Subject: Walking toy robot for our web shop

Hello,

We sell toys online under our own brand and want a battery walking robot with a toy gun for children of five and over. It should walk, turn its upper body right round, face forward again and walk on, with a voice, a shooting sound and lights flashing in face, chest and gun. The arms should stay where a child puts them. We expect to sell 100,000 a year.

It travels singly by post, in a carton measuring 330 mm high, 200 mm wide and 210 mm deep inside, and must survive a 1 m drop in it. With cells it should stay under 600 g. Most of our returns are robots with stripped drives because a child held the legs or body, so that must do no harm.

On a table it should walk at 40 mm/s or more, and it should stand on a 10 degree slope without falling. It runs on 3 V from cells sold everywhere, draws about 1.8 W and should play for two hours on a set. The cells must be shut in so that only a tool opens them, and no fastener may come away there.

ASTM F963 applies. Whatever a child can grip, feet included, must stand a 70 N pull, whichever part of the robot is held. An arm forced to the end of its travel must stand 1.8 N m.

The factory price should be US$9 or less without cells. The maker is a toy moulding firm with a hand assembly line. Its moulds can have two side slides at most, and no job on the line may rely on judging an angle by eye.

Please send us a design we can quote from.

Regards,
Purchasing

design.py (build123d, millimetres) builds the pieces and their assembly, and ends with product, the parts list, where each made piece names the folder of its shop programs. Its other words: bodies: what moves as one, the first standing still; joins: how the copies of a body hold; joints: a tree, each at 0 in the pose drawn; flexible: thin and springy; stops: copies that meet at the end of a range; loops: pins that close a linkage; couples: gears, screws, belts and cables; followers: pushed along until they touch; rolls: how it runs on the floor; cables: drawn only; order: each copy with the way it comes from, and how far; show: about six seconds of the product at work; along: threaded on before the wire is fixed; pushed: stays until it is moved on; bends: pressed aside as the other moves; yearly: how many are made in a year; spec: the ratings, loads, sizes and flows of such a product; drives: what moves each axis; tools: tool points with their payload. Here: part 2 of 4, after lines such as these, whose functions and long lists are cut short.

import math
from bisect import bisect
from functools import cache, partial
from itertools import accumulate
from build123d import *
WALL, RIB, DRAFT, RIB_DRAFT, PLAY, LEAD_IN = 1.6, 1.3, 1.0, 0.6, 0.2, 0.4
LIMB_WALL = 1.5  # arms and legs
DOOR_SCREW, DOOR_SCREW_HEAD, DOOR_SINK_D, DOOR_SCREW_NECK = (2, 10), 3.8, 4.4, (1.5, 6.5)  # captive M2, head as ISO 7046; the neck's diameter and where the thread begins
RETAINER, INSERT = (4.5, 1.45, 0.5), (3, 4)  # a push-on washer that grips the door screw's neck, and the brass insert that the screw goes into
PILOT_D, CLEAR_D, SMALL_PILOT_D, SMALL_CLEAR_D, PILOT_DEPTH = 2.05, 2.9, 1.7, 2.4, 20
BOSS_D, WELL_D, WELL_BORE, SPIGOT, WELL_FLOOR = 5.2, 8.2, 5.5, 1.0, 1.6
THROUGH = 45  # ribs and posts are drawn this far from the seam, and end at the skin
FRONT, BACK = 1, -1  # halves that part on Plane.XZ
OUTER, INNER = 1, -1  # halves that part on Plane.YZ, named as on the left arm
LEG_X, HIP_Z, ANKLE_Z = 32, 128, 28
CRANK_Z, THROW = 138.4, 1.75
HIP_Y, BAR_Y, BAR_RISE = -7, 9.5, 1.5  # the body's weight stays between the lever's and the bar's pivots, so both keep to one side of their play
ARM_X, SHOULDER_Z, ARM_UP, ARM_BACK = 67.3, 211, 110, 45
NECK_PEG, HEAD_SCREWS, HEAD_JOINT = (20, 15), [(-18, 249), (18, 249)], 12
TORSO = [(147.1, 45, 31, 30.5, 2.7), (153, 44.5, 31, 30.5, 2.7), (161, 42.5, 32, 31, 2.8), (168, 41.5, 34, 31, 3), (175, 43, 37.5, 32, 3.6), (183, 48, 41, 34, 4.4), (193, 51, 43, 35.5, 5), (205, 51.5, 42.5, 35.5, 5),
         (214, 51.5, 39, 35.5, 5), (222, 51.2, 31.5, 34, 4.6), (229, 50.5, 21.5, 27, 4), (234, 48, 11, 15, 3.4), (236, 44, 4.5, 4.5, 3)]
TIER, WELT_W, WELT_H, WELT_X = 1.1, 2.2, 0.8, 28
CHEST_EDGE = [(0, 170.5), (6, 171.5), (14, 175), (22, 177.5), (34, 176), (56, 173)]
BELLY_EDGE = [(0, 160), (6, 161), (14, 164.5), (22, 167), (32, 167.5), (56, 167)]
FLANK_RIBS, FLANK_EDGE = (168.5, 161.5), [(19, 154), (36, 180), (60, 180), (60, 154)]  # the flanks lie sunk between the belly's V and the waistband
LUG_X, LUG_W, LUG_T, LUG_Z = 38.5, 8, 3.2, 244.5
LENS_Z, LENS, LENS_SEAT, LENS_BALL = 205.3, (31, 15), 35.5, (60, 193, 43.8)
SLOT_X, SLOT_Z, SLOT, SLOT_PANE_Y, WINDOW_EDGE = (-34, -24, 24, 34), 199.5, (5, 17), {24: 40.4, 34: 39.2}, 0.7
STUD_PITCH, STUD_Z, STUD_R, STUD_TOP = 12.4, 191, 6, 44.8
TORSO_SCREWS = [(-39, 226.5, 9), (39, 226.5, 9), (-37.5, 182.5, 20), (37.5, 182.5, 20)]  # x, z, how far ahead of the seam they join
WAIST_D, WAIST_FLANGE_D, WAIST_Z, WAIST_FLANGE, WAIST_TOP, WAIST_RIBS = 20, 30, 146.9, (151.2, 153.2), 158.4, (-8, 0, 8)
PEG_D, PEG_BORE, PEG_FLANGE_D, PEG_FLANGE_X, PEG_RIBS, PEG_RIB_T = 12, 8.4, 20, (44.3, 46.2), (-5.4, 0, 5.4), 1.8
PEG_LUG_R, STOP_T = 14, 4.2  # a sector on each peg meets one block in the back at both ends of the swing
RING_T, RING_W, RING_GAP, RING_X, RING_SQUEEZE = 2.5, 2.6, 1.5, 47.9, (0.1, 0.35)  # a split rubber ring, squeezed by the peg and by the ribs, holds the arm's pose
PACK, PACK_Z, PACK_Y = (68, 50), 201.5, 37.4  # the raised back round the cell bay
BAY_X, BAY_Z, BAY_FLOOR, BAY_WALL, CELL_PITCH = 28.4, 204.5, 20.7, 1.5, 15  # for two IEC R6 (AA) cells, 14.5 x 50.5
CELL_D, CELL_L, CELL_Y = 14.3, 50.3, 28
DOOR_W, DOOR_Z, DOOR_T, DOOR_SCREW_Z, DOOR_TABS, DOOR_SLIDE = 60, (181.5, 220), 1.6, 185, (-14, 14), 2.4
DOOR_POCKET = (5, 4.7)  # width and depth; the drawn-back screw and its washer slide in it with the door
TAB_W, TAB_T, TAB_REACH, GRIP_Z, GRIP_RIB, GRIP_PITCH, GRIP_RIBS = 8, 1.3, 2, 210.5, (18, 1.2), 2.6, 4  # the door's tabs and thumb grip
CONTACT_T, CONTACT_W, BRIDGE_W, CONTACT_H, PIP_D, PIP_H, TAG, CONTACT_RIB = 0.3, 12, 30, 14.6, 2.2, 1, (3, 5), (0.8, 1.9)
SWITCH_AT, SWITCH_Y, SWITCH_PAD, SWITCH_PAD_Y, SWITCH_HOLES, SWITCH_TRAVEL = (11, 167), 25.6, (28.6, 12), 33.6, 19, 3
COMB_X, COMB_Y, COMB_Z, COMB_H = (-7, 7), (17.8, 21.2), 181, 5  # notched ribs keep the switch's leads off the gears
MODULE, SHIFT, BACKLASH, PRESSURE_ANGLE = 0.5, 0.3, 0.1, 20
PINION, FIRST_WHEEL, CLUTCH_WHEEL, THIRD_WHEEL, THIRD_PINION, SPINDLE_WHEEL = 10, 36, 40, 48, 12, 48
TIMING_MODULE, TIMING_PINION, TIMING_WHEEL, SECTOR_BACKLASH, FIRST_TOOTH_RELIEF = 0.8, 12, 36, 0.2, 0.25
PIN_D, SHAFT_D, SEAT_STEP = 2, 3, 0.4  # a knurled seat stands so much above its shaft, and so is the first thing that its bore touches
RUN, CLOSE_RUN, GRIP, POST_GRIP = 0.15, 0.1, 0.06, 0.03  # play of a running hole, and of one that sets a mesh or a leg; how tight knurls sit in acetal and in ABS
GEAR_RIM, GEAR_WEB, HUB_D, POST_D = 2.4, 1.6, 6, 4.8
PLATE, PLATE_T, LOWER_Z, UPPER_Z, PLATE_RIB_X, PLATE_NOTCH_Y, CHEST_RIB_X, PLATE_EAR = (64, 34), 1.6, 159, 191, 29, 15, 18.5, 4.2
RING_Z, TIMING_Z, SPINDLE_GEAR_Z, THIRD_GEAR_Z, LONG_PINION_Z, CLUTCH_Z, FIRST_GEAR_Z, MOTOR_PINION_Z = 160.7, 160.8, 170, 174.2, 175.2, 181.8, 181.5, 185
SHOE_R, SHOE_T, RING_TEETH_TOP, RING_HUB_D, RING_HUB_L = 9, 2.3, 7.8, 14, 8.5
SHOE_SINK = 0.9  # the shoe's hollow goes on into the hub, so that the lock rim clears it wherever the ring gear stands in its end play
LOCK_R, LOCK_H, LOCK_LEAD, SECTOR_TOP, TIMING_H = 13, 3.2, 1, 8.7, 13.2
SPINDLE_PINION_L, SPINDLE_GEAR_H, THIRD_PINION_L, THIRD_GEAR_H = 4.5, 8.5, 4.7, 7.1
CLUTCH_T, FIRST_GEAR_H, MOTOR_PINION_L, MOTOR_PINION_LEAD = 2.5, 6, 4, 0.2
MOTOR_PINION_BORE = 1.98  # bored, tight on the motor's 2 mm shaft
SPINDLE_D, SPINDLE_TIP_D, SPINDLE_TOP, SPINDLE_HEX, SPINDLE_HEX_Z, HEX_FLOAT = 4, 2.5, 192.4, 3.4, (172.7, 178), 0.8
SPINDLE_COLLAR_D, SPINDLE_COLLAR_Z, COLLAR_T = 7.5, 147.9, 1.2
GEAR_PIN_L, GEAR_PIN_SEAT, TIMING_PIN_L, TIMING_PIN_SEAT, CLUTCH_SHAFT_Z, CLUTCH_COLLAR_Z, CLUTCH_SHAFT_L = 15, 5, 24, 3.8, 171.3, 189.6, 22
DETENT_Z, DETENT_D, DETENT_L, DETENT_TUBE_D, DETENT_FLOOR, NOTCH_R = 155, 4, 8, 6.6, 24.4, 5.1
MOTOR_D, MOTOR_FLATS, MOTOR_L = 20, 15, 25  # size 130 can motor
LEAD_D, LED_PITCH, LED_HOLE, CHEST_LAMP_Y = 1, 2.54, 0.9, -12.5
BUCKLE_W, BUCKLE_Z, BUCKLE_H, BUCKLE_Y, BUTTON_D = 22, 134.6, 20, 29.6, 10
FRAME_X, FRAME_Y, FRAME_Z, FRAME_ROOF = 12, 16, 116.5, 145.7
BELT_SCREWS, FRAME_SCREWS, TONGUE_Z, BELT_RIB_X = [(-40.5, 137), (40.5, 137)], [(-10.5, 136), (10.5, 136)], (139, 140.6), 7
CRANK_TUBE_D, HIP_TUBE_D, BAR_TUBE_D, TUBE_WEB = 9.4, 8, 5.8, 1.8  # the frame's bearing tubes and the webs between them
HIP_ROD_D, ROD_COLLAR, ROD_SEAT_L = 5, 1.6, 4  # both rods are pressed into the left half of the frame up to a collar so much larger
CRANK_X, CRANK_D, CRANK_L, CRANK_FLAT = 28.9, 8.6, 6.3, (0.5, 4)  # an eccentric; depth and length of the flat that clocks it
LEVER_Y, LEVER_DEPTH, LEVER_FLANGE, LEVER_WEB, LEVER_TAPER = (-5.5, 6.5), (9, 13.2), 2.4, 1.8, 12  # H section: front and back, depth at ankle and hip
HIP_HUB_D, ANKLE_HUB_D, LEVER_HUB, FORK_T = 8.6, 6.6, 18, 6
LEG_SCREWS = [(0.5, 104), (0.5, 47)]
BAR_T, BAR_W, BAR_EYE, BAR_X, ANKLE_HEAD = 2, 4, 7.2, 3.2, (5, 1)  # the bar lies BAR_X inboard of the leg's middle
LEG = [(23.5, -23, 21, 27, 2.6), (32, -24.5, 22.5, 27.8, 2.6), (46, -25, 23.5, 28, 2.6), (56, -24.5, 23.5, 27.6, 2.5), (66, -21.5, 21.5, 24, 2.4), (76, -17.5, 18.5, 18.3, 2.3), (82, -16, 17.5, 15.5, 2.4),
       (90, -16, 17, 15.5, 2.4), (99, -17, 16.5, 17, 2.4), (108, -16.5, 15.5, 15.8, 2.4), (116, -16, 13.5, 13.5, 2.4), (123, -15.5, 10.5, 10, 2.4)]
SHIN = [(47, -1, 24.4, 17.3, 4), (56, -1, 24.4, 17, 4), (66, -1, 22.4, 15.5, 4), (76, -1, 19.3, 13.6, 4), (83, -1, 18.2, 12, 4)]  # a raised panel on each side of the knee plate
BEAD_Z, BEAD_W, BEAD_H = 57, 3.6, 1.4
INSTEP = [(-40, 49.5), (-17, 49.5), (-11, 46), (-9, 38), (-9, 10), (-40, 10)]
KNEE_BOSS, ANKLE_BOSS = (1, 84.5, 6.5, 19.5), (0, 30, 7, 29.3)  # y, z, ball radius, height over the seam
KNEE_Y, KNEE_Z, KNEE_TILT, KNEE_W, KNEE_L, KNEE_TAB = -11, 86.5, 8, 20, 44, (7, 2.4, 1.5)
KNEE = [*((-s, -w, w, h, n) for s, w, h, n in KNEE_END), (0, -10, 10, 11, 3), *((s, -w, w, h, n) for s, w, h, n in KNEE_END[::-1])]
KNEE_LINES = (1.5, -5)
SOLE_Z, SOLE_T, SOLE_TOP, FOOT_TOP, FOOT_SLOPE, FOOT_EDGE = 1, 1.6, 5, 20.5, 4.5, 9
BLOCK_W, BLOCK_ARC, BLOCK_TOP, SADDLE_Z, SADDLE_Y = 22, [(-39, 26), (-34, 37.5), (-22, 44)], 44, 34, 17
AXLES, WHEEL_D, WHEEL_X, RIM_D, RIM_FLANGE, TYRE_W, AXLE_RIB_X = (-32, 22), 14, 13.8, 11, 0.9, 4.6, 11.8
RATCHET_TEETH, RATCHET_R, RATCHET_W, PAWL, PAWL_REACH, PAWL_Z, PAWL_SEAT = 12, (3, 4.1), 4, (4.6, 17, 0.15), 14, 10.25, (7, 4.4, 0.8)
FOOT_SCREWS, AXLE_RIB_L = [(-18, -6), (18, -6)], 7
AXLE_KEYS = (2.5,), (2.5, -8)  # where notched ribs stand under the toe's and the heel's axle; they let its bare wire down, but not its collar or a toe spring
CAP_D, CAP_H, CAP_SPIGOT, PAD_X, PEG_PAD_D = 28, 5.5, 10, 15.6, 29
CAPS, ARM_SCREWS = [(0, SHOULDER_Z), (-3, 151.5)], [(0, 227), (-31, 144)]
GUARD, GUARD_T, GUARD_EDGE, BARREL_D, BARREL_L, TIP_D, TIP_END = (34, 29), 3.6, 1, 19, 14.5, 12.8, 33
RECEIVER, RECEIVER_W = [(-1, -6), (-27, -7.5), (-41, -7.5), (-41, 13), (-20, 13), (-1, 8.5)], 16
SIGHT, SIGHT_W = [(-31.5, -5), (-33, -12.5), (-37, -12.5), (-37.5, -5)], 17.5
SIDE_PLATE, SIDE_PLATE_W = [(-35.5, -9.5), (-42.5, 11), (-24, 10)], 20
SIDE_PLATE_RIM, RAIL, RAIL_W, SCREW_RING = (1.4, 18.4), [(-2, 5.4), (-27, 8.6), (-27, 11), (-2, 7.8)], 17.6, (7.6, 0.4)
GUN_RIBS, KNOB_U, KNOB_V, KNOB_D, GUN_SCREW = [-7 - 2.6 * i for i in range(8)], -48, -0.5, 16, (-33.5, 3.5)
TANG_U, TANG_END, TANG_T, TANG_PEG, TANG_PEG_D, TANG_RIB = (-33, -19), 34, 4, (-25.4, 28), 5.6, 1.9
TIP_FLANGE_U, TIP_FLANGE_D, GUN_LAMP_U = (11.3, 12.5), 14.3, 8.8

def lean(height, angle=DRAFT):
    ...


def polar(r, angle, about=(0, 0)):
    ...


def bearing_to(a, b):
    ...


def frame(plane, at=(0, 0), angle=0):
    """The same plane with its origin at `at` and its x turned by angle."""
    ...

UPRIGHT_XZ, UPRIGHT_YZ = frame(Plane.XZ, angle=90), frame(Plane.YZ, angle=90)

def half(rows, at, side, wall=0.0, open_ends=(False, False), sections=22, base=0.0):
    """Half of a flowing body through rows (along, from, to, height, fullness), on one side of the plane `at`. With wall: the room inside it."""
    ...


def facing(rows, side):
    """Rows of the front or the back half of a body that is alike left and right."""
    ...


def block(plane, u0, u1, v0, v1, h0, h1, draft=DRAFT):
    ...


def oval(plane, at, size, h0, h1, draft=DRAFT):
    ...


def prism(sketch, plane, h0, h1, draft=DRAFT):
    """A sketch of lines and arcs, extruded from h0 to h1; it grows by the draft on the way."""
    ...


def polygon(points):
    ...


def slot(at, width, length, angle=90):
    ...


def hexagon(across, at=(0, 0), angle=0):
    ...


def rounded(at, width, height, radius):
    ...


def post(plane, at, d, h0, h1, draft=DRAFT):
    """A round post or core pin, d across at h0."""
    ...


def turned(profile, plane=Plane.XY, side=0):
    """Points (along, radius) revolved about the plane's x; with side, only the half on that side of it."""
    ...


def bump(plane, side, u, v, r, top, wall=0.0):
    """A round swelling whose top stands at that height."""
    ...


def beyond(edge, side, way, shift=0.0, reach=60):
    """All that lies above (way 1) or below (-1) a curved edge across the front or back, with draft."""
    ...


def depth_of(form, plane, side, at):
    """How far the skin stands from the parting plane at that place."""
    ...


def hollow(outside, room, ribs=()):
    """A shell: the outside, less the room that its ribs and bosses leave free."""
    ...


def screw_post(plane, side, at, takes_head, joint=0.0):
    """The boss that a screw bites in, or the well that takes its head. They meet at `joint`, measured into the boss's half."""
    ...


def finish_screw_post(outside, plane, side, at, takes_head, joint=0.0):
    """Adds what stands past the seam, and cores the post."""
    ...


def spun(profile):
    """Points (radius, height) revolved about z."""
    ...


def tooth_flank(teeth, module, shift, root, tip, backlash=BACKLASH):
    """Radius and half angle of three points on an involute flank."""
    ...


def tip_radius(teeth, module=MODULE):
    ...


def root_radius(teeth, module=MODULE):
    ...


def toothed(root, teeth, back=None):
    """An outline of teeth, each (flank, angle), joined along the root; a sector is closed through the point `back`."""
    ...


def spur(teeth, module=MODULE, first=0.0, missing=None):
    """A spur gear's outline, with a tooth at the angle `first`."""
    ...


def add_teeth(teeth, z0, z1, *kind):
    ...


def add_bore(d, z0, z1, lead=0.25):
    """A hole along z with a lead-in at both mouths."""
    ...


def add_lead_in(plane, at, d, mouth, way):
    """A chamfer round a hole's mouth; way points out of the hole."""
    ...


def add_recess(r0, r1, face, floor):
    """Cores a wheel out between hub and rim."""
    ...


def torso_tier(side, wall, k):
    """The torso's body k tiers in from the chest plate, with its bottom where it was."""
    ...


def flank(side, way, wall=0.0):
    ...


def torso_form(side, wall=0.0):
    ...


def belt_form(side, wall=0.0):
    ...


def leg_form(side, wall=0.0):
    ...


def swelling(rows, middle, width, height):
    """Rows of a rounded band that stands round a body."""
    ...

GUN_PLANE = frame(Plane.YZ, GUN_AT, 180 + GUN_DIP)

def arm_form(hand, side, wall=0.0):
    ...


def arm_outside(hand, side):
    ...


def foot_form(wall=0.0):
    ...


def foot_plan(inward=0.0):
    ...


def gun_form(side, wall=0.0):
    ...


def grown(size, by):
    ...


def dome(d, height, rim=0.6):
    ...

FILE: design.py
# ================================================================ torso
def torso_openings():
    """Neck, waist and shoulder bearings, half in each shell."""
    return [oval(Plane.XY, (0, 0), grown(NECK_PEG, PLAY), 232, 240, 0), post(Plane.XY, (0, 0), WAIST_D + 0.3, 143, 153, 0),
            *(post(Plane.YZ, (0, SHOULDER_Z), PEG_D + PLAY, way * 44, way * 55, 0) for way in (1, -1)),
            *(post(Plane.YZ, (0, SHOULDER_Z), PEG_D + 2 * (RING_T - sum(RING_SQUEEZE)), way * 44, way * (RING_X + RING_W / 2 + 0.1), 0) for way in (1, -1))]


def plate_rib_places(side):
    """x, height and slot floor of the ribs that hold the gearbox's plates; in the chest the upper one stands between the lens and its wing."""
    places = [(x, z, PLATE_NOTCH_Y) for x in (-PLATE_RIB_X, PLATE_RIB_X) for z in (LOWER_Z, UPPER_Z) if side == BACK or z == LOWER_Z]
    return places if side == BACK else [*places, (CHEST_RIB_X, UPPER_Z, PLATE[1] / 2)]


def torso_ribs(side):
    ribs = [screw_post(Plane.XZ, side, (x, z), side == BACK, joint) for x, z, joint in TORSO_SCREWS]
    # ribs on the floor and on the flanks lengthen the waist's and the shoulders' bearings
    ribs += [block(Plane.XZ, x - RIB / 2, x + RIB / 2, 146, WAIST_FLANGE[0] - PLAY - 0.15, 0, side * 35, RIB_DRAFT) for x in WAIST_RIBS]
    for way in (1, -1):
        for dz in PEG_RIBS:
            ribs.append(block(Plane.XZ, *sorted((way * (PEG_FLANGE_X[1] + PLAY + 0.1), way * 55)), SHOULDER_Z + dz - PEG_RIB_T / 2, SHOULDER_Z + dz + PEG_RIB_T / 2, 0, side * THROUGH, RIB_DRAFT))
        if side == BACK:
            ribs.append(block(Plane.XZ, *sorted((way * PEG_FLANGE_X[0], way * 55)), SHOULDER_Z - STOP_T / 2, SHOULDER_Z + STOP_T / 2, side * (PEG_FLANGE_D / 2 + 0.4), side * THROUGH, RIB_DRAFT))
    for x, z, floor in plate_rib_places(side):
        rib = block(Plane.XZ, x - RIB / 2, x + RIB / 2, z - 2.2, z + PLATE_T + 2.2, side * (floor - 2.5), side * THROUGH, RIB_DRAFT)
        ribs.append(rib - block(Plane.XZ, x - 2, x + 2, z - 0.1, z + PLATE_T + 0.1, side * (floor + 0.1), side * 10, 2))
    return ribs


@cache
def torso_outside(side):
    with BuildPart() as flanks:
        for z in FLANK_RIBS:
            add(half(swelling([(s, lo + 2 * TIER, hi - 2 * TIER, h - 2 * TIER, n) for s, lo, hi, h, n in facing(TORSO, side)], z, 3.4, 0.9), UPRIGHT_XZ, side, sections=7))
        add([flank(side, way, 0.5) for way in (1, -1)], mode=Mode.INTERSECT)
    with BuildPart() as outside:
        add(torso_form(side))
        add(flanks.part)
        for way in (1, -1):
            add(prism(slot((way * LUG_X, LUG_Z - 6), LUG_W, 12), Plane.XZ, 0, side * LUG_T, -4))
        if side == FRONT:
            # a welt runs along the lower edge of the chest plate and of the belly plate
            for k, edge in enumerate((CHEST_EDGE, BELLY_EDGE)):
                band = beyond(edge, side, 1, 0.3) & beyond(edge, side, -1, -0.3 - WELT_W - 2 * lean(34, 3)) & block(Plane.XZ, -WELT_X, WELT_X, 150, 190, 10, 50, -DRAFT)
                add(torso_tier(side, -WELT_H, k) & band)
            add([bump(Plane.XZ, side, k * STUD_PITCH, STUD_Z, STUD_R, STUD_TOP) for k in (-1, 0, 1)])
        else:
            add(prism(rounded(SWITCH_AT, *SWITCH_PAD, 3), Plane.XZ, -SWITCH_PAD_Y, -22, 5))
    return outside.part


def make_torso_front():
    ribs = [*torso_ribs(FRONT), oval(Plane.XZ, (0, LENS_Z), grown(LENS, 3), LENS_SEAT, 50)]
    ribs += [prism(slot((x, SLOT_Z), *grown(SLOT, 2 * RIB + 0.1)), Plane.XZ, LENS_SEAT, 50, RIB_DRAFT) for x in SLOT_X]
    motor_top = UPPER_Z + PLATE_T + MOTOR_L + 2
    ribs.append(block(Plane.XZ, MOTOR_AT[0] + 2, MOTOR_AT[0] + 2 + RIB, motor_top + PLAY, 240, 0, THROUGH, RIB_DRAFT))
    with BuildPart() as shell:
        add(hollow(torso_outside(FRONT), torso_form(FRONT, WALL), ribs))
        add(torso_openings(), mode=Mode.SUBTRACT)
        for x, z, joint in TORSO_SCREWS:
            finish_screw_post(torso_form(FRONT), Plane.XZ, FRONT, (x, z), False, joint)
        add(oval(Plane.XZ, (0, LENS_Z), grown(LENS, 0.2), LENS_SEAT - 1, 50, -RIB_DRAFT), mode=Mode.SUBTRACT)
        with BuildSketch(Plane.XZ.offset(LENS_SEAT - 1)):
            for x in SLOT_X:
                add(slot((x, SLOT_Z), *grown(SLOT, 0.2)))
        extrude(amount=12, taper=RIB_DRAFT, mode=Mode.SUBTRACT)
        chest = shell.faces().filter_by(lambda face: face.bounding_box().min.Y < -LENS_SEAT - 6).sort_by(SortBy.AREA)[-1]
        windows = [wire for wire in chest.inner_wires() if wire.bounding_box().max.Z > SLOT_Z]
        fillet([edge for wire in windows for edge in wire.edges()], WINDOW_EDGE)
    return shell.part


DOOR_Y = PACK_Y - DOOR_T
BAY_HALF = CELL_PITCH + 0.1
CELL_ROWS = (BAY_Z - CELL_PITCH / 2, BAY_Z + CELL_PITCH / 2)


def bay(grow=0.0):
    return block(Plane.XZ, -BAY_X - grow, BAY_X + grow, BAY_Z - BAY_HALF - grow, BAY_Z + BAY_HALF + grow, grow - BAY_FLOOR, -THROUGH, RIB_DRAFT)


def door_recess(grow=0.0):
    return block(Plane.XZ, -DOOR_W / 2 - PLAY - grow, DOOR_W / 2 + PLAY + grow, DOOR_Z[0] - DOOR_SLIDE - grow, DOOR_Z[1] + PLAY + grow, grow - DOOR_Y, -THROUGH)


def tab_windows():
    """Openings in the bay's top wall, through which the door's tabs reach under the shell."""
    return [block(Plane.XZ, x - TAB_W / 2 - PLAY, x + TAB_W / 2 + PLAY, BAY_Z + BAY_HALF - 0.3, DOOR_Z[1] + TAB_REACH + 1, -DOOR_Y - 0.1, 3 - BAY_FLOOR) for x in DOOR_TABS]


INSERT_Y = DOOR_Y - DOOR_POCKET[1]


def door_pocket(grow=0.0):
    width = DOOR_POCKET[0] + 2 * grow
    return prism(slot((0, DOOR_SCREW_Z - DOOR_SLIDE / 2), width, width + DOOR_SLIDE), Plane.XZ, grow - INSERT_Y, -THROUGH)


def make_torso_back():
    (sx, sz), insert_end = SWITCH_AT, INSERT_Y - INSERT[1] - 1
    ribs = [*torso_ribs(BACK), bay(BAY_WALL), door_recess(1.4), door_pocket(1.5), post(Plane.XZ, (0, DOOR_SCREW_Z), 2 * INSERT[0] + 0.2, 1.2 - insert_end, -INSERT_Y)]
    for x in COMB_X:
        comb = block(Plane.XZ, x - RIB / 2, x + RIB / 2, COMB_Z - COMB_H / 2, COMB_Z + COMB_H / 2, -COMB_Y[0], -THROUGH, RIB_DRAFT)
        ribs.append(comb - block(Plane.XZ, x - 2, x + 2, COMB_Z - LEAD_D / 2 - 0.05, COMB_Z + LEAD_D / 2 + 0.05, -COMB_Y[1], -10))
    with BuildPart() as shell:
        add(hollow(torso_outside(BACK), torso_form(BACK, WALL), ribs))
        add(torso_openings(), mode=Mode.SUBTRACT)
        for x, z, joint in TORSO_SCREWS:
            finish_screw_post(torso_form(BACK), Plane.XZ, BACK, (x, z), True, joint)
        # cell bay: the contacts stand between its end walls and short ribs, which keep a reversed cell off the pip; the tags pass its floor
        add([bay(), door_recess()], mode=Mode.SUBTRACT)
        for way in (1, -1):
            for z0, z1 in ((-BAY_HALF - 1, -CELL_PITCH + 3), (-2.8, 2.8), (CELL_PITCH - 3, BAY_HALF + 1)):
                add(block(Plane.XZ, *sorted(way * (BAY_X - x) for x in CONTACT_RIB), BAY_Z + z0, BAY_Z + z1, 0.5 - BAY_FLOOR, -BAY_FLOOR - 3, 0))
        for z in CELL_ROWS:
            add(block(Plane.XZ, -BAY_X, CONTACT_RIB[0] - BAY_X, z - TAG[0] / 2 - 0.1, z + TAG[0] / 2 + 0.1, 3 - BAY_FLOOR, -BAY_FLOOR - 0.1, 0), mode=Mode.SUBTRACT)
        add(tab_windows(), mode=Mode.SUBTRACT)
        add([door_pocket(), post(Plane.XZ, (0, DOOR_SCREW_Z), INSERT[0] - POST_GRIP, -INSERT_Y - 0.2, -insert_end, 0)], mode=Mode.SUBTRACT)
        # slide switch on two bosses
        add(prism(rounded(SWITCH_AT, *grown(SWITCH_PAD, -2 * WALL), 2), Plane.XZ, WALL - SWITCH_PAD_Y, -24, 2), mode=Mode.SUBTRACT)
        for way in (1, -1):
            add(post(Plane.XZ, (sx + way * SWITCH_HOLES / 2, sz), 4.2, -SWITCH_Y, 1 - SWITCH_PAD_Y))
            add(post(Plane.XZ, (sx + way * SWITCH_HOLES / 2, sz), SMALL_PILOT_D + 0.05, -SWITCH_Y, 1.2 - SWITCH_PAD_Y, -RIB_DRAFT), mode=Mode.SUBTRACT)
        add(block(Plane.XZ, sx - 3.3, sx + 3.3, sz - 1.8, sz + 1.8, -28, -35, 0), mode=Mode.SUBTRACT)
    return shell.part


def make_battery_door():
    with BuildPart() as door:
        add(block(Plane.XZ, -DOOR_W / 2, DOOR_W / 2, *DOOR_Z, -DOOR_Y, -PACK_Y, -DRAFT))
        for x in DOOR_TABS:
            add(block(Plane.XZ, x - TAB_W / 2, x + TAB_W / 2, DOOR_Z[1] - TAB_REACH - PLAY, DOOR_Z[1] + TAB_REACH, -DOOR_Y, TAB_T - DOOR_Y, -DRAFT))
        with BuildSketch(Plane.XZ.offset(-PACK_Y)):
            with Locations((0, GRIP_Z)):
                with GridLocations(0, GRIP_PITCH, 1, GRIP_RIBS):
                    SlotOverall(*GRIP_RIB)
        extrude(amount=-0.5)
        with Locations(Plane((0, PACK_Y, DOOR_SCREW_Z), z_dir=(0, 1, 0))):
            CounterSinkHole(SMALL_CLEAR_D / 2, DOOR_SINK_D / 2, counter_sink_angle=90)
    return door.part


def contact_outline(cells):
    """The flat of a contact for one cell, with a solder tag, or of the bridge for two."""
    w = (CONTACT_W if cells == 1 else BRIDGE_W) / 2
    tag = [(-TAG[0] / 2, 0), (-TAG[0] / 2, -TAG[1]), (TAG[0] / 2, -TAG[1]), (TAG[0] / 2, 0)] if cells == 1 else []
    return [(-w, 0), *tag, (w, 0), (w, CONTACT_H), (-w, CONTACT_H)]


def contact_pips(cells):
    return [((k - (cells - 1) / 2) * CELL_PITCH, round(CELL_Y - BAY_FLOOR, 1)) for k in range(cells)]


def contact(cells):
    """As stamped. An embossed pip meets a cell's plus, or centres the spring at its minus."""
    pip = spun([(0, 0), (PIP_D / 2 + PIP_H, 0), (PIP_D / 2, PIP_H), (0, PIP_H)])
    with BuildPart() as strip:
        with BuildSketch() as flat:
            add(polygon(contact_outline(cells)))
            fillet(flat.vertices(), 0.4)
        extrude(amount=CONTACT_T)
        for height, mode in ((CONTACT_T, Mode.ADD), (0, Mode.SUBTRACT)):
            with Locations(*((*at, height) for at in contact_pips(cells))):
                add(pip, mode=mode)
    return strip.part


def make_cell_contact():
    """Its tag is folded flat behind the bay's floor, which holds it in."""
    t, start = CONTACT_T, BAY_WALL - CONTACT_T
    reach = 2 * t + TAG[1] - start - 0.75 * math.pi * t
    with BuildPart() as strip:
        add(contact(1))
        split(bisect_by=Plane((0, -start, 0), z_dir=(0, 1, 0)))
        with BuildSketch(Plane.YZ):
            with BuildLine():
                inside = RadiusArc((-start, t), (-BAY_WALL, 2 * t), t)
                outside = RadiusArc((-start, 0), (-BAY_WALL - t, 2 * t), 2 * t)
                Polyline(inside @ 1, (-BAY_WALL, reach), (-BAY_WALL - t, reach), outside @ 1)
                Line(inside @ 0, outside @ 0)
            make_face()
        extrude(amount=TAG[0] / 2, both=True)
    return strip.part


def make_bridge_contact():
    return contact(2)


# ================================================================ arms and gun
def fist_notch(side):
    return block(GUN_PLANE, TANG_U[0] - 0.15, TANG_U[1] + 0.15, 5, 24, side * (TANG_T + 0.15), -side)


def stop_gap():
    """What the stop block sweeps out of the peg's sector."""
    ends = [(ARM_UP, 90), (-ARM_BACK, -90)]
    upper, lower = ([polar(STOP_T / 2 + 0.06, angle + aside, polar(r, angle)) for r in (0, 2 * PEG_LUG_R)] for angle, aside in ends)
    return polygon([*upper, polar(3 * PEG_LUG_R, (ARM_UP - ARM_BACK) / 2), *lower[::-1]])


@cache
def arm_half(hand, side):
    """As on the left arm. The inner half has the shoulder peg and takes the screw heads."""
    ribs = [screw_post(Plane.YZ, side, at, side == INNER) for at in ARM_SCREWS]
    if hand == "right":
        ribs.append(post(GUN_PLANE, TANG_PEG, TANG_PEG_D + 2.6, side * (TANG_T + 0.15), side * 25))
        ribs += [block(GUN_PLANE, *sorted((u + way * 0.15, u + way * (0.15 + TANG_RIB))), 10, TANG_END, 0, side * 25, RIB_DRAFT) for u, way in zip(TANG_U, (-1, 1))]
    with BuildPart() as shell:
        add(hollow(arm_outside(hand, side), arm_form(hand, side, LIMB_WALL), ribs))
        for at in ARM_SCREWS:
            finish_screw_post(arm_form(hand, side), Plane.YZ, side, at, side == INNER)
        if side == INNER:
            under, end = ARM_X - PEG_FLANGE_X[1], ARM_X - PEG_FLANGE_X[0]
            add(post(Plane.YZ, (0, SHOULDER_Z), PEG_D, 1 - PAD_X, -under, 0))
            with BuildSketch(frame(Plane.YZ.offset(-under), (0, SHOULDER_Z))):
                Circle(PEG_LUG_R)
                add(stop_gap(), mode=Mode.SUBTRACT)
                Circle(PEG_FLANGE_D / 2)
            extrude(amount=under - end)
            add(post(Plane.YZ, (0, SHOULDER_Z), PEG_BORE, -end - 1, 4 - PAD_X), mode=Mode.SUBTRACT)
        else:
            add([post(Plane.YZ, at, CAP_SPIGOT + 0.1, PAD_X + 1, PAD_X - 4, 0) for at in CAPS], mode=Mode.SUBTRACT)
        if hand == "right":
            # the gun's tang goes through the top of the fist, and is pinned there between two ribs
            add(fist_notch(side), mode=Mode.SUBTRACT)
            floor = min(depth_of(arm_outside(hand, side), GUN_PLANE, side, polar(TANG_PEG_D / 2, a, TANG_PEG)) for a in (0, 90, 180, 270)) - WALL
            if side == OUTER:
                add(post(GUN_PLANE, TANG_PEG, TANG_PEG_D, TANG_T + 1, -TANG_T - 2, -RIB_DRAFT))
                add(post(GUN_PLANE, TANG_PEG, TANG_PEG_D - 3, -TANG_T - 3, floor, -RIB_DRAFT), mode=Mode.SUBTRACT)
            else:
                add(post(GUN_PLANE, TANG_PEG, TANG_PEG_D, -TANG_T, -floor, -RIB_DRAFT), mode=Mode.SUBTRACT)
    return shell.part


def mirrored(shape):
    with BuildPart() as other:
        add(shape)
        mirror(about=Plane.YZ, mode=Mode.REPLACE)
    return other.part


def make_left_arm_outer():
    return arm_half("left", OUTER)


def make_left_arm_inner():
    return arm_half("left", INNER)


def make_right_arm_outer():
    return mirrored(arm_half("right", OUTER))


def make_right_arm_inner():
    return mirrored(arm_half("right", INNER))


def make_arm_cap():
    with BuildPart() as cap:
        add(dome(CAP_D, CAP_H, 1.2))
        add(dome(CAP_D - 5, CAP_H - 1.6, 0.3), mode=Mode.SUBTRACT)
        add(spun([(CAP_SPIGOT / 2 - 1.2, -2.4), (CAP_SPIGOT / 2 - 0.3, -2.4), (CAP_SPIGOT / 2, -2), (CAP_SPIGOT / 2 + 0.06, CAP_H - 1.8), (CAP_SPIGOT / 2 - 1.35, CAP_H - 1.6)]))
    return cap.part


def make_friction_ring():
    """Split, so that it opens round the peg's neck and needn't pass its flange."""
    bore = PEG_D - 2 * RING_SQUEEZE[0]
    with BuildPart() as ring:
        with BuildSketch(Plane.XZ):
            add(rounded(((bore + RING_T) / 2, 0), RING_T, RING_W, 0.6))
        revolve(axis=Axis.Z)
        Box(PEG_D, RING_GAP, 2 * RING_W, align=(Align.MIN, Align.CENTER, Align.CENTER), mode=Mode.SUBTRACT)
    return ring.part


def gun_openings():
    return [turned([(TIP_FLANGE_U[1] - 0.5, 0), (TIP_FLANGE_U[1] - 0.5, TIP_D / 2 + 0.1), (20, TIP_D / 2 + 0.1), (20, 0)])]


def gun_half(side):
    takes_head = side == OUTER
    with BuildPart() as guard:
        add(oval(Plane.ZY, (0, 0), GUARD, -2, GUARD_T, 0) & block(Plane.XY, 0.8 - GUARD_T, 0.8, -20, 20, 0, side * 20, -2))
        fillet(guard.edges().filter_by(lambda edge: abs(edge.center().Z) > 1 and edge.length > GUARD_T), GUARD_EDGE)
    with BuildPart() as outside:
        add([gun_form(side), guard.part])
        add(turned([(BARREL_L - 3.6, 0), (BARREL_L - 3.2, BARREL_D / 2), (BARREL_L - 0.8, BARREL_D / 2), (BARREL_L - 0.4, 0)], side=side))
        add(prism(polygon(SIGHT), Plane.XY, 0, side * SIGHT_W / 2, -2))
        add(prism(polygon(SIDE_PLATE), Plane.XY, 0, side * SIDE_PLATE_W / 2, -3))
        add(prism(polygon([(u + SIDE_PLATE_RIM[0], v) for u, v in SIDE_PLATE]), Plane.XY, side * (RECEIVER_W / 2 - 1), side * SIDE_PLATE_RIM[1] / 2, -2) & block(Plane.XY, -45, 0, -6.5, 9, 0, side * 12, -DRAFT))
        add(prism(polygon(RAIL), Plane.XY, side * (RECEIVER_W / 2 - 1), side * RAIL_W / 2, -3))
        if takes_head:
            add(post(Plane.XY, GUN_SCREW, SCREW_RING[0], side * (SIDE_PLATE_W / 2 + SCREW_RING[1]), side * SIDE_PLATE_W / 2, 20))
        for u in GUN_RIBS:
            add(block(Plane.XY, u - 0.7, u + 0.7, -6.9 + u * 0.058, -5, 0, side * 5.5, -DRAFT))
        r = KNOB_D / 2
        knob = turned([(KNOB_U - 1, 0), (KNOB_U - 1, r - 2.4), (KNOB_U + 1.4, r), (KNOB_U + 2.6, r), (KNOB_U + 3.4, 3.6), (-40, 3.6), (-40, 0)], frame(Plane.XY, (0, KNOB_V)), side)
        add(knob & block(Plane.XY, KNOB_U, 0, -20, 20, -side, side * 20, -DRAFT))
    ribs = [screw_post(Plane.XY, side, GUN_SCREW, takes_head)]
    for u, hole in ((GUN_LAMP_U + 1.1, 5.2), (GUN_LAMP_U - 1.35, 4)):
        ribs.append(block(Plane.XY, u + 0.05, u + 1.2, -10, 10, 0, side * 10, RIB_DRAFT) - turned([(u - 1, 0), (u - 1, hole / 2), (u + 2, hole / 2), (u + 2, 0)]))
    with BuildPart() as shell:
        add(hollow(outside.part, gun_form(side, WALL), ribs))
        add(gun_openings(), mode=Mode.SUBTRACT)
        finish_screw_post(outside.part, Plane.XY, side, GUN_SCREW, takes_head)
        add(post(Plane.XY, TANG_PEG, TANG_PEG_D + PLAY, -6, 6, 0), mode=Mode.SUBTRACT)
    return shell.part


def make_gun_left():
    return gun_half(OUTER)


def make_gun_right():
    return gun_half(INNER)


def make_gun_tip():
    length, r, flange = TIP_END - TIP_FLANGE_U[0], TIP_D / 2, TIP_FLANGE_U[1] - TIP_FLANGE_U[0]
    with BuildPart() as tip:
        add(spun([(0, 0), (TIP_FLANGE_D / 2, 0), (TIP_FLANGE_D / 2, flange), (r, flange), (r - 0.3, length), (0, length)]))
        fillet(tip.edges().sort_by(Axis.Z)[-1], 2.6)
        add(spun([(0, 0), (r - 1.4, 0), (r - 1.7, length - 3), (r - 3, length - 1.9), (0, length - 1.9)]), mode=Mode.SUBTRACT)
        add(post(Plane.XY, (0, 0), 4.4, length - 0.5, length, 20), mode=Mode.SUBTRACT)
    return tip.part


# ================================================================ belt, hip frame, legs and feet
def belt_opening(side):
    return block(Plane.XZ, -FRAME_X - 0.1, FRAME_X + 0.1, 143, 150, side * (FRAME_Y + 0.1), -side, RIB_DRAFT)


def buckle_hollow(grow=0.0):
    return block(Plane.XZ, -8.8 - grow, 8.8 + grow, BUCKLE_Z - 7 - grow, BUCKLE_Z + 7 + grow, 24, BUCKLE_Y - 2.6 + grow, -10)


def belt_half(side):
    ribs = [screw_post(Plane.XZ, side, at, side == BACK) for at in BELT_SCREWS]
    for x in (-BELT_RIB_X, BELT_RIB_X):
        rib = block(Plane.XZ, x - RIB / 2, x + RIB / 2, TONGUE_Z[0] - 3, 150, side * (FRAME_Y + 0.15), side * 35, RIB_DRAFT)
        ribs.append(rib - block(Plane.XZ, x - 2, x + 2, TONGUE_Z[0] - 0.1, TONGUE_Z[1] + 0.1, side * (FRAME_Y + 2.2), side * 10, 2))
    # ribs keep the levers on the hip rod from the front, and the bars on theirs from the back
    x, y, z = (HIP_ROD_END + PLAY, HIP_Y + HIP_HUB_D / 2, HIP_Z) if side == FRONT else (BAR_ROD_END + PLAY, BAR_Y + SHAFT_D / 2 - 1, HIP_Z + BAR_RISE)
    width, height = (5, 2 * RIB) if side == FRONT else (RIB, BAR_EYE - 2)
    ribs += [block(Plane.XZ, *sorted((way * x, way * (x + width))), z - height / 2, z + height / 2, -y, side * 35, RIB_DRAFT) for way in (1, -1)]
    with BuildPart() as outside:
        add(belt_form(side))
        if side == FRONT:
            w, h = BUCKLE_W / 2, BUCKLE_H / 2
            add(block(Plane.XZ, -w, w, BUCKLE_Z - h, BUCKLE_Z + h, 24, BUCKLE_Y - 1.6, -3))
            with BuildSketch(Plane.XY.offset(BUCKLE_Z)):
                Polygon((-w + 1.2, -26), (-w + 2.2, -BUCKLE_Y), (w - 2.2, -BUCKLE_Y), (w - 1.2, -26), align=None)
            clasp = extrude(amount=h, both=True, mode=Mode.PRIVATE)
            add(clasp & prism(polygon([(-26, BUCKLE_Z - h + 0.3), (-BUCKLE_Y + 1.4, BUCKLE_Z - h + 0.6), (-BUCKLE_Y + 0.1, BUCKLE_Z), (-BUCKLE_Y + 1.4, BUCKLE_Z + h - 0.6), (-26, BUCKLE_Z + h - 0.3)]), Plane.YZ, -w, w, 0))
            add(post(Plane.XZ, (0, BUCKLE_Z), BUTTON_D, 28, BUCKLE_Y + 0.8, -10))
            add(post(Plane.XZ, (0, BUCKLE_Z), BUTTON_D - 3, BUCKLE_Y + 0.8, BUCKLE_Y - 0.4, -50), mode=Mode.SUBTRACT)
    with BuildPart() as room:
        add(belt_form(side, WALL))
        if side == FRONT:
            add(buckle_hollow())
    with BuildPart() as shell:
        add(hollow(outside.part, room.part, ribs))
        add(belt_opening(side), mode=Mode.SUBTRACT)
        for at in BELT_SCREWS:
            finish_screw_post(belt_form(side), Plane.XZ, side, at, side == BACK)
    return shell.part


def make_belt_front():
    return belt_half(FRONT)


def make_belt_back():
    return belt_half(BACK)


HIP_AT, BAR_AT, CRANK_AT = (HIP_Y, HIP_Z), (BAR_Y, HIP_Z + BAR_RISE), (0, CRANK_Z)
HIP_ROD_END, BAR_ROD_END, FRAME_INSIDE = LEG_X + LEVER_HUB / 2, LEG_X - BAR_X, FRAME_X - WALL
NECK_FLOOR, NECK_CEILING = SPINDLE_COLLAR_Z - PLAY, DETENT_Z - DETENT_TUBE_D / 2

# place, outer diameter, reach and shaft
FRAME_TUBES = [(CRANK_AT, CRANK_TUBE_D, CRANK_X - 0.3, SHAFT_D), (HIP_AT, HIP_TUBE_D, LEG_X - LEVER_HUB / 2 - PLAY, HIP_ROD_D), (BAR_AT, BAR_TUBE_D, BAR_ROD_END - BAR_T - PLAY, SHAFT_D)]


@cache
def frame_form(side, wall=0.0):
    share = wall / WALL
    roof, r = WAIST_Z - share * (WAIST_Z - FRAME_ROOF), WAIST_D / 2 - wall
    floor, top = (WAIST_Z + share * (NECK_FLOOR - WAIST_Z), NECK_CEILING + WALL - wall) if wall else (WAIST_Z - 1, WAIST_TOP)
    with BuildPart() as form:
        add(prism(rounded((0, (FRAME_Z + wall + roof) / 2), 2 * (FRAME_Y - wall), roof - FRAME_Z - wall, 3 - wall), Plane.YZ, 0, side * (FRAME_X - wall), -RIB_DRAFT))
        add(turned([(floor - 0.1, 0), (floor + 0.15, r), (top - 0.3, r), (top, 0)], UPRIGHT_YZ, side))
        if not wall:
            add(post(Plane.XY, (0, 0), WAIST_FLANGE_D, WAIST_FLANGE[0] - 1, WAIST_FLANGE[1] + 1, 0) & block(Plane.YZ, -20, 20, *WAIST_FLANGE, 0, side * 20, -RIB_DRAFT))
    return form.part


def frame_openings():
    """Bearings for the ring gear's hub and the crown gear's, half in each shell."""
    return [post(Plane.XY, (0, 0), RING_HUB_D + PLAY, NECK_CEILING - 1, WAIST_TOP + 1, 0), post(Plane.XY, (0, 0), HUB_D + RUN, 144, 149, 0)]


def frame_half(side):
    takes_head = side == INNER
    with BuildPart() as outside:
        add(frame_form(side))
        for (at, d, reach, _), (to, _, next_reach, _) in zip(FRAME_TUBES, [*FRAME_TUBES[1:], FRAME_TUBES[0]]):
            add(post(Plane.YZ, at, d, side * reach, side * (FRAME_X - 1), RIB_DRAFT))
            web = frame(Plane.YZ, at, bearing_to(at, to))
            add(block(web, 0, math.dist(at, to), -TUBE_WEB / 2, TUBE_WEB / 2, side * (min(reach, next_reach) - 0.5), side * (FRAME_X - 1), RIB_DRAFT))
        add(block(Plane.YZ, -FRAME_Y - 2, FRAME_Y + 2, *TONGUE_Z, 0, side * (FRAME_X - 1.5), -RIB_DRAFT))
        if side == OUTER:
            add(post(Plane.YZ, (0, DETENT_Z), DETENT_TUBE_D, DETENT_FLOOR + 1.4, WAIST_D / 2 - 2, RIB_DRAFT))
    with BuildPart() as shell:
        add(hollow(outside.part, frame_form(side, WALL), [screw_post(Plane.YZ, side, at, takes_head) for at in FRAME_SCREWS]))
        add(frame_openings(), mode=Mode.SUBTRACT)
        for at in FRAME_SCREWS:
            finish_screw_post(frame_form(side), Plane.YZ, side, at, takes_head)
        for at, _, reach, d in FRAME_TUBES:
            bore = d + (RUN if at == CRANK_AT else CLOSE_RUN)
            add(post(Plane.YZ, at, bore, side * reach, side * (FRAME_INSIDE - 0.2), RIB_DRAFT), mode=Mode.SUBTRACT)
            if side == OUTER and at != CRANK_AT:
                bore = d + SEAT_STEP - POST_GRIP
                add(post(Plane.YZ, at, bore, FRAME_INSIDE - 0.2, FRAME_INSIDE + ROD_SEAT_L + 0.5, 0), mode=Mode.SUBTRACT)
            add_lead_in(Plane.YZ, at, bore, side * FRAME_INSIDE, -side)
        if side == OUTER:
            # a blind bore for the detent and its spring
            add(post(Plane.YZ, (0, DETENT_Z), DETENT_D - 0.05, DETENT_FLOOR, 0, RIB_DRAFT), mode=Mode.SUBTRACT)
    return shell.part


def make_hip_frame_left():
    return frame_half(OUTER)


def make_hip_frame_right():
    return frame_half(INNER)


KNEE_PLANE = Plane((0, KNEE_Y, KNEE_Z), (0, *polar(1, 90 - KNEE_TILT)), (0, *polar(1, 180 - KNEE_TILT)))
LEG_L = HIP_Z - ANKLE_Z


def lever_depth(z):
    return LEVER_DEPTH[0] + (LEVER_DEPTH[1] - LEVER_DEPTH[0]) * (z - ANKLE_Z) / LEG_L


def leg_joint(at):
    """The screw's well ends on the lever's flanges."""
    return -lever_depth(at[1] + 1) / 2


def knee_window():
    return prism(slot((0, 0), KNEE_W + 0.5, KNEE_L + 0.5, 0), KNEE_PLANE, -2, 20, 0)


def instep_cut(side):
    return prism(polygon(INSTEP), Plane.YZ, -side, side * 32, DRAFT)


def leg_half(side):
    """Both legs take the same two halves, whose ribs clamp the lever's flanges between them."""
    takes_head = side == OUTER
    ribs = [screw_post(Plane.YZ, side, at, takes_head, leg_joint(at)) for at in LEG_SCREWS]
    ribs += [block(Plane.YZ, *LEVER_Y, at[1] - RIB / 2, at[1] + RIB / 2, -side * leg_joint(at), side * 30, RIB_DRAFT) for at in LEG_SCREWS]
    seat = frame(Plane.YZ, (KNEE_Y, KNEE_Z), 90 - KNEE_TILT)
    for way in (1, -1):
        rib = block(seat, *sorted((way * (KNEE_L / 2 + 0.6), way * (KNEE_L / 2 + 2.1))), -1.8, 20, 0, side * 30, RIB_DRAFT)
        ribs.append(rib - block(seat, -30, 30, -0.05, KNEE_TAB[2] + 0.05, side * (KNEE_TAB[0] / 2 + 0.1), -side))
    with BuildPart() as outside:
        add(leg_form(side))
        for rows, width in ((LEG, BEAD_W), (SHIN, BEAD_W - 0.3)):
            add(half(swelling(rows, BEAD_Z, width, BEAD_H), UPRIGHT_YZ, side, sections=7))
        add(bump(Plane.YZ, side, *ANKLE_BOSS) & post(Plane.YZ, ANKLE_BOSS[:2], 14, side * 26.6, side * 35, 0))
    with BuildPart() as shell:
        add(hollow(outside.part, leg_form(side, LIMB_WALL), ribs))
        add([knee_window(), instep_cut(side)], mode=Mode.SUBTRACT)
        for way in (1, -1):
            add(block(seat, *sorted((way * KNEE_L / 4, way * (KNEE_L / 2 + KNEE_TAB[1] + PLAY))), -0.05, KNEE_TAB[2] + 0.05, side * (KNEE_TAB[0] / 2 + 0.1), -side), mode=Mode.SUBTRACT)
        for at in LEG_SCREWS:
            finish_screw_post(leg_form(side), Plane.YZ, side, at, takes_head, leg_joint(at))
    return shell.part


def make_leg_left_half():
    return leg_half(OUTER)


def make_leg_right_half():
    return leg_half(INNER)


def make_knee_plate():
    with BuildPart() as lines:
        with BuildSketch(Plane.XY.offset(4)):
            with Locations((KNEE_LINES[0], 0)):
                Rectangle(1, 30)
            with Locations((KNEE_LINES[1] + 16, 0)):
                bow = Circle(16.5, mode=Mode.PRIVATE) - Circle(15.5, mode=Mode.PRIVATE)
            add(bow & polygon([(-10, -12), (0.3, -12), (0.3, 12), (-10, 12)]))
        extrude(amount=10, taper=-1)
        add(half(KNEE, Plane.XY, 1, 0.45, sections=20), mode=Mode.SUBTRACT)
    with BuildPart() as plate:
        add(half(KNEE, Plane.XY, 1, sections=20))
        with BuildSketch():
            RectangleRounded(KNEE_L + 2 * KNEE_TAB[1], KNEE_TAB[0], 1)
        extrude(amount=KNEE_TAB[2])
        add(half(KNEE, Plane.XY, 1, WALL, sections=20), mode=Mode.SUBTRACT)
        add(lines.part, mode=Mode.SUBTRACT)
    return plate.part


SOLE_PLANE, FOOT_JOINT = Plane.XY.offset(SOLE_TOP), 2


ANKLE_PINS = [(HIP_Y, ANKLE_Z), (BAR_Y, ANKLE_Z + BAR_RISE)]


def saddle_opening():
    """The lever's hub goes in behind the instep and is slid forward under it; a slot on each side suits the left and the right bar."""
    low, behind_hub = SADDLE_Z - WALL - 0.5, HIP_Y + ANKLE_HUB_D + 1
    with BuildSketch() as plan:
        add(rounded((0, (HIP_Y + behind_hub) / 2), LEVER_HUB + 2 * PLAY, behind_hub - HIP_Y, 0.5))
        add(rounded((0, (HIP_Y + LEVER_Y[1]) / 2), 2 * (BAR_X + BAR_T + PLAY), LEVER_Y[1] - HIP_Y, 0.5))
        for way in (1, -1):
            add(rounded((way * (BAR_X + BAR_T / 2), BAR_Y), BAR_T + 2 * PLAY, BAR_EYE + 1.8, 0.5))
    return prism(plan.sketch, Plane.XY, low, SADDLE_Z + 0.5, 0)


def make_foot():
    ribs = [screw_post(SOLE_PLANE, 1, at, False, FOOT_JOINT) for at in FOOT_SCREWS]
    for way in (1, -1):
        # these hold the axles down in the sole's notches, and carry the bar's pin close to the bar
        ribs += [block(Plane.XY, *sorted((way * AXLE_RIB_X, way * (AXLE_RIB_X + RIB))), y - AXLE_RIB_L / 2, y + AXLE_RIB_L / 2, WHEEL_D / 2 + PIN_D / 2 + 0.05, 26, RIB_DRAFT) for y in AXLES]
        x = BAR_X + BAR_T + 2 * PLAY
        ribs.append(block(Plane.XY, *sorted((way * x, way * (x + RIB))), BAR_Y - 4.5, SADDLE_Y, ANKLE_Z + BAR_RISE - 4.5, 40, RIB_DRAFT))
    with BuildPart() as shell:
        add(hollow(foot_form(), foot_form(WALL), ribs))
        add(saddle_opening(), mode=Mode.SUBTRACT)
        for at in FOOT_SCREWS:
            finish_screw_post(foot_form(), SOLE_PLANE, 1, at, False, FOOT_JOINT)
        for at in ANKLE_PINS:
            add(post(Plane.YZ, at, SHAFT_D - POST_GRIP, -BLOCK_W, BLOCK_W, 0), mode=Mode.SUBTRACT)
            add_lead_in(Plane.YZ, at, SHAFT_D - POST_GRIP, BLOCK_W / 2, 1)
    return shell.part


def make_sole():
    floor, axle_z = SOLE_Z + SOLE_T, WHEEL_D / 2
    with BuildPart() as sole:
        add(prism(foot_plan(), Plane.XY, SOLE_TOP, SOLE_Z, -4))
        add(prism(foot_plan(WALL + 0.25), Plane.XY, SOLE_TOP, SOLE_TOP + 1.2, -5))
        add(prism(foot_plan(WALL + 1.4), Plane.XY, floor, SOLE_TOP + 2, 2), mode=Mode.SUBTRACT)
        for way in (1, -1):
            for y in AXLES:
                add(block(Plane.XY, *sorted((way * AXLE_RIB_X, way * (AXLE_RIB_X + RIB))), y - AXLE_RIB_L / 2, y + AXLE_RIB_L / 2, axle_z + PIN_D / 2, floor - 0.5, RIB_DRAFT))
                add(block(Plane.XY, *sorted((way * (WHEEL_X - 0.3), way * (WHEEL_X + TYRE_W + 1.6))), y - 6.2, y + 6.2, 0, floor + 0.01, 0), mode=Mode.SUBTRACT)
        for y, keys in zip(AXLES, AXLE_KEYS):
            for x in keys:
                add(block(Plane.XY, x, x + RIB, y - AXLE_RIB_L / 2, y + AXLE_RIB_L / 2, axle_z + PIN_D / 2, floor - 0.5, RIB_DRAFT))
        with BuildSketch(Plane.YZ):
            for y in AXLES:
                add(slot((y, axle_z + 2), PIN_D + RUN, PIN_D + RUN + 4))
        extrude(amount=AXLE_RIB_X + 2, both=True, mode=Mode.SUBTRACT)
        for y in AXLES:
            # the pawl lies in a groove, and so can't turn on its one screw
            seat, (w, length, lip) = frame(Plane.XY, (0, y + PAWL_REACH)), PAWL_SEAT
            add(block(seat, -w / 2, w / 2, -length / 2, length / 2, PAWL_Z + lip, floor - 0.5, RIB_DRAFT))
            add(block(seat, -PAWL[0] / 2 - 0.1, PAWL[0] / 2 + 0.1, -length, length, PAWL_Z, PAWL_Z + 2 * lip, 5), mode=Mode.SUBTRACT)
            add(post(Plane.XY, (0, y + PAWL_REACH), SMALL_PILOT_D + 0.05, PAWL_Z, floor, -RIB_DRAFT), mode=Mode.SUBTRACT)
        for at in FOOT_SCREWS:
            add(post(SOLE_PLANE, at, WELL_D, FOOT_JOINT, floor - 0.5 - SOLE_TOP))
            add(post(SOLE_PLANE, at, BOSS_D + 0.2, FOOT_JOINT - SPIGOT, FOOT_JOINT, 8), mode=Mode.SUBTRACT)
            add(post(SOLE_PLANE, at, CLEAR_D, -SOLE_TOP, FOOT_JOINT, 0), mode=Mode.SUBTRACT)
            add(post(SOLE_PLANE, at, WELL_BORE, FOOT_JOINT - SPIGOT - WELL_FLOOR, -SOLE_TOP), mode=Mode.SUBTRACT)
    return sole.part


# ================================================================ the drive
# Motor, 10:36, 10:40 (slip clutch), 10:48, 12:48 to the spindle, 24:12 to the crank: 138 to 1, so 8,000 rpm give 58 strides and 29 turns of the torso a minute.
# The spindle gear also turns the timing wheel, 12:36. For two thirds of its turn the wheel's rim lies in the shoe of the ring gear and locks the torso to the hips: four strides.
# In the last third a sector of 12 teeth takes the ring gear, 36:12, so the spindle stands with the legs and the torso rolls round both exactly once. No gear slides.
# The detent keys the ring gear to the hips. It lets go near 0.2 N m if a child twists the torso; a spin asks about 0.02 N m of it and a stride up to 0.11.
# Teeth, bores, the lock and the detent are greased.
def apart(a, b, module=MODULE):
    return module * (a + b) / 2


TIMING_APART = apart(TIMING_PINION, TIMING_WHEEL, TIMING_MODULE)
TIMING_AT = polar(TIMING_APART, 180)
THIRD_AT = polar(apart(THIRD_PINION, SPINDLE_WHEEL), 247)
CLUTCH_AT = polar(apart(PINION, THIRD_WHEEL), -12, THIRD_AT)
FIRST_AT = polar(apart(PINION, CLUTCH_WHEEL), 35, CLUTCH_AT)
MOTOR_AT = polar(apart(PINION, FIRST_WHEEL), 105, FIRST_AT)
LONG_PINION_L, PLATE_TOP, SPINDLE_BEARING_Z = CLUTCH_Z - LONG_PINION_Z, UPPER_Z + PLATE_T, SPINDLE_GEAR_Z + SPINDLE_GEAR_H + PLAY
# place, diameter, length, depth in its post, and underside and top of the wheel that runs on it
FIXED_PINS = {"timing": (TIMING_AT, SHAFT_D, TIMING_PIN_L, TIMING_PIN_SEAT, TIMING_Z + LOCK_H, TIMING_Z + TIMING_H),
              "third": (THIRD_AT, PIN_D, GEAR_PIN_L, GEAR_PIN_SEAT, THIRD_GEAR_Z, THIRD_GEAR_Z + THIRD_GEAR_H),
              "first": (FIRST_AT, PIN_D, GEAR_PIN_L, GEAR_PIN_SEAT, FIRST_GEAR_Z, FIRST_GEAR_Z + FIRST_GEAR_H)}


def pin_foot(name):
    *_, seat, under, _ = FIXED_PINS[name]
    return under - PLAY - seat


def make_motor_pinion():
    with BuildPart() as pinion:
        add_teeth(PINION, 0, MOTOR_PINION_L)
        with Locations((0, 0, MOTOR_PINION_L)):
            CounterSinkHole(MOTOR_PINION_BORE / 2, MOTOR_PINION_BORE / 2 + MOTOR_PINION_LEAD, counter_sink_angle=90)
    return pinion.part


def make_first_gear():
    with BuildPart() as gear:
        add_teeth(PINION, 0, 4)
        add_teeth(FIRST_WHEEL, 4, FIRST_GEAR_H)
        add_recess(2.6, tip_radius(FIRST_WHEEL) - GEAR_RIM, FIRST_GEAR_H, FIRST_GEAR_H - 0.7)
        add_bore(PIN_D + CLOSE_RUN, 0, FIRST_GEAR_H, 0.15)
    return gear.part


def clutch_dogs(play=0.0):
    """Two V ridges across a hub, which ride out of their grooves under overload."""
    with BuildPart() as dogs:
        with BuildSketch(Plane.YZ):
            Polygon((-0.9 - play, 0), (0.9 + play, 0), (0.2 + play, 0.7), (-0.2 - play, 0.7), align=None)
        extrude(amount=tip_radius(PINION) - 0.1 + 4 * play, both=True)
    return dogs.part


def make_long_pinion():
    with BuildPart() as pinion:
        add_teeth(PINION, 0, LONG_PINION_L)
        add(clutch_dogs().moved(Pos(0, 0, LONG_PINION_L)) & Solid.extrude(spur(PINION), (0, 0, 10)))
        add(post(Plane.XY, (0, 0), PIN_D + SEAT_STEP + PLAY, LONG_PINION_L, LONG_PINION_L + 1, 0), mode=Mode.SUBTRACT)
        add_bore(PIN_D - GRIP, 0, LONG_PINION_L, 0.1)
    return pinion.part


def make_clutch_gear():
    with BuildPart() as gear:
        add_teeth(CLUTCH_WHEEL, 0, CLUTCH_T)
        add_recess(4.2, tip_radius(CLUTCH_WHEEL) - GEAR_RIM, CLUTCH_T, 1.4)
        add(clutch_dogs(0.03), mode=Mode.SUBTRACT)
        add(post(Plane.XY, (0, 0), PIN_D + SEAT_STEP + CLOSE_RUN, 0, CLUTCH_T, 0), mode=Mode.SUBTRACT)
    return gear.part


def make_third_gear():
    with BuildPart() as gear:
        add_teeth(THIRD_PINION, 0, THIRD_PINION_L)
        add_teeth(THIRD_WHEEL, THIRD_PINION_L, THIRD_GEAR_H)
        add_recess(2.6, tip_radius(THIRD_WHEEL) - GEAR_RIM, THIRD_GEAR_H, THIRD_PINION_L + 1.4)
        add_bore(PIN_D + CLOSE_RUN, 0, THIRD_GEAR_H, 0.15)
    return gear.part


def make_spindle_gear():
    """It rests on the ring gear, and floats on the spindle's hexagon."""
    step = SPINDLE_HEX_Z[0] + HEX_FLOAT - SPINDLE_GEAR_Z
    with BuildPart() as gear:
        add_teeth(TIMING_PINION, 0, SPINDLE_PINION_L, TIMING_MODULE)
        add_teeth(SPINDLE_WHEEL, SPINDLE_PINION_L, SPINDLE_GEAR_H)
        add_recess(3.6, tip_radius(SPINDLE_WHEEL) - GEAR_RIM, SPINDLE_GEAR_H, SPINDLE_PINION_L + GEAR_WEB)
        add(prism(hexagon(SPINDLE_HEX + 0.05), Plane.XY, SPINDLE_GEAR_H, step - 0.5, RIB_DRAFT), mode=Mode.SUBTRACT)
        add(post(Plane.XY, (0, 0), SPINDLE_D + CLOSE_RUN, step, 0, RIB_DRAFT), mode=Mode.SUBTRACT)
        add_lead_in(Plane.XY, (0, 0), SPINDLE_D + CLOSE_RUN, 0, -1)
    return gear.part


TIMING_PITCH, RING_PITCH = 360 / TIMING_WHEEL, 360 / TIMING_PINION
SPIN_ARC = TIMING_PINION * TIMING_PITCH


def wedge(start, end, reach):
    return polygon([(0, 0), *(polar(reach, start + (end - start) * k / 4) for k in range(5))])


def sector():
    """Its first two teeth are one broad tooth, on +x. This passes the ring gear's missing tooth, so the two can mesh in one way only."""
    root, tip = root_radius(TIMING_WHEEL, TIMING_MODULE), tip_radius(TIMING_WHEEL, TIMING_MODULE)
    flank, relieved = (tooth_flank(TIMING_WHEEL, TIMING_MODULE, -SHIFT, root, r, SECTOR_BACKLASH) for r in (tip, tip - FIRST_TOOTH_RELIEF))
    broad = [(r, a + TIMING_PITCH / 2) for r, a in relieved], TIMING_PITCH / 2
    return toothed(root, [broad, *((flank, k * TIMING_PITCH) for k in range(2, TIMING_PINION))], back=(0, 0))


def make_timing_wheel():
    """From below: the lock rim, cut away under the sector; the sector; a full row of teeth. It turns clockwise."""
    with BuildPart() as wheel:
        add(post(Plane.XY, (0, 0), 2 * LOCK_R, 0, SECTOR_TOP, RIB_DRAFT))
        add(prism(wedge(-LOCK_LEAD, SPIN_ARC + LOCK_LEAD, 2 * LOCK_R), Plane.XY, LOCK_H, 0, RIB_DRAFT), mode=Mode.SUBTRACT)
        extrude(Plane.XY.offset(LOCK_H) * sector(), amount=SECTOR_TOP - LOCK_H)
        add_teeth(TIMING_WHEEL, SECTOR_TOP, TIMING_H, TIMING_MODULE)
        add(post(Plane.XY, (0, 0), 2 * (LOCK_R - GEAR_WEB), 0, TIMING_H - GEAR_WEB, -DRAFT), mode=Mode.SUBTRACT)
        add(post(Plane.XY, (0, 0), HUB_D, LOCK_H, TIMING_H - 1, RIB_DRAFT))
        add_bore(SHAFT_D + CLOSE_RUN, LOCK_H, TIMING_H)
    return wheel.part


def shoe_sink():
    return post(Plane.XY, TIMING_AT, 2 * (LOCK_R + RUN), 0, -SHOE_SINK, -RIB_DRAFT)


def make_ring_gear():
    """The lock shoe faces -x and the detent's notch +x. The tooth before the middle of the shoe is left out."""
    top, r = SPINDLE_GEAR_Z - PLAY - RING_Z, RING_HUB_D / 2
    with BuildPart() as core:
        add(spun([(3.3, -RING_HUB_L), (r - GEAR_WEB, -RING_HUB_L), (r - GEAR_WEB - 0.1, -SHOE_SINK), (3.4, -SHOE_SINK)]))
        add(prism(wedge(-40, 40, 2 * r), Plane.XY, -RING_HUB_L, 0, RIB_DRAFT), mode=Mode.SUBTRACT)
    with BuildPart() as gear:
        with BuildSketch():
            Circle(SHOE_R)
            with Locations(TIMING_AT):
                Circle(LOCK_R + RUN, mode=Mode.SUBTRACT)
        extrude(amount=SHOE_T)
        add_teeth(TIMING_PINION, SHOE_T, RING_TEETH_TOP, TIMING_MODULE, 180 + RING_PITCH / 2, TIMING_PINION - 1)
        add(post(Plane.XY, (0, 0), HUB_D + 1, RING_TEETH_TOP, top, -DRAFT))
        add(post(Plane.XY, (0, 0), RING_HUB_D, 0, -RING_HUB_L, -RIB_DRAFT))
        add(shoe_sink(), mode=Mode.SUBTRACT)
        add(prism(polygon([(NOTCH_R, 0), (NOTCH_R + 3, 3), (NOTCH_R + 3, -3)]), Plane.XY, LOWER_Z - RING_Z, -RING_HUB_L, RIB_DRAFT), mode=Mode.SUBTRACT)
        add(core.part, mode=Mode.SUBTRACT)
        add(post(Plane.XY, (0, 0), SPINDLE_D + CLOSE_RUN, top, -RING_HUB_L, RIB_DRAFT), mode=Mode.SUBTRACT)
    return gear.part
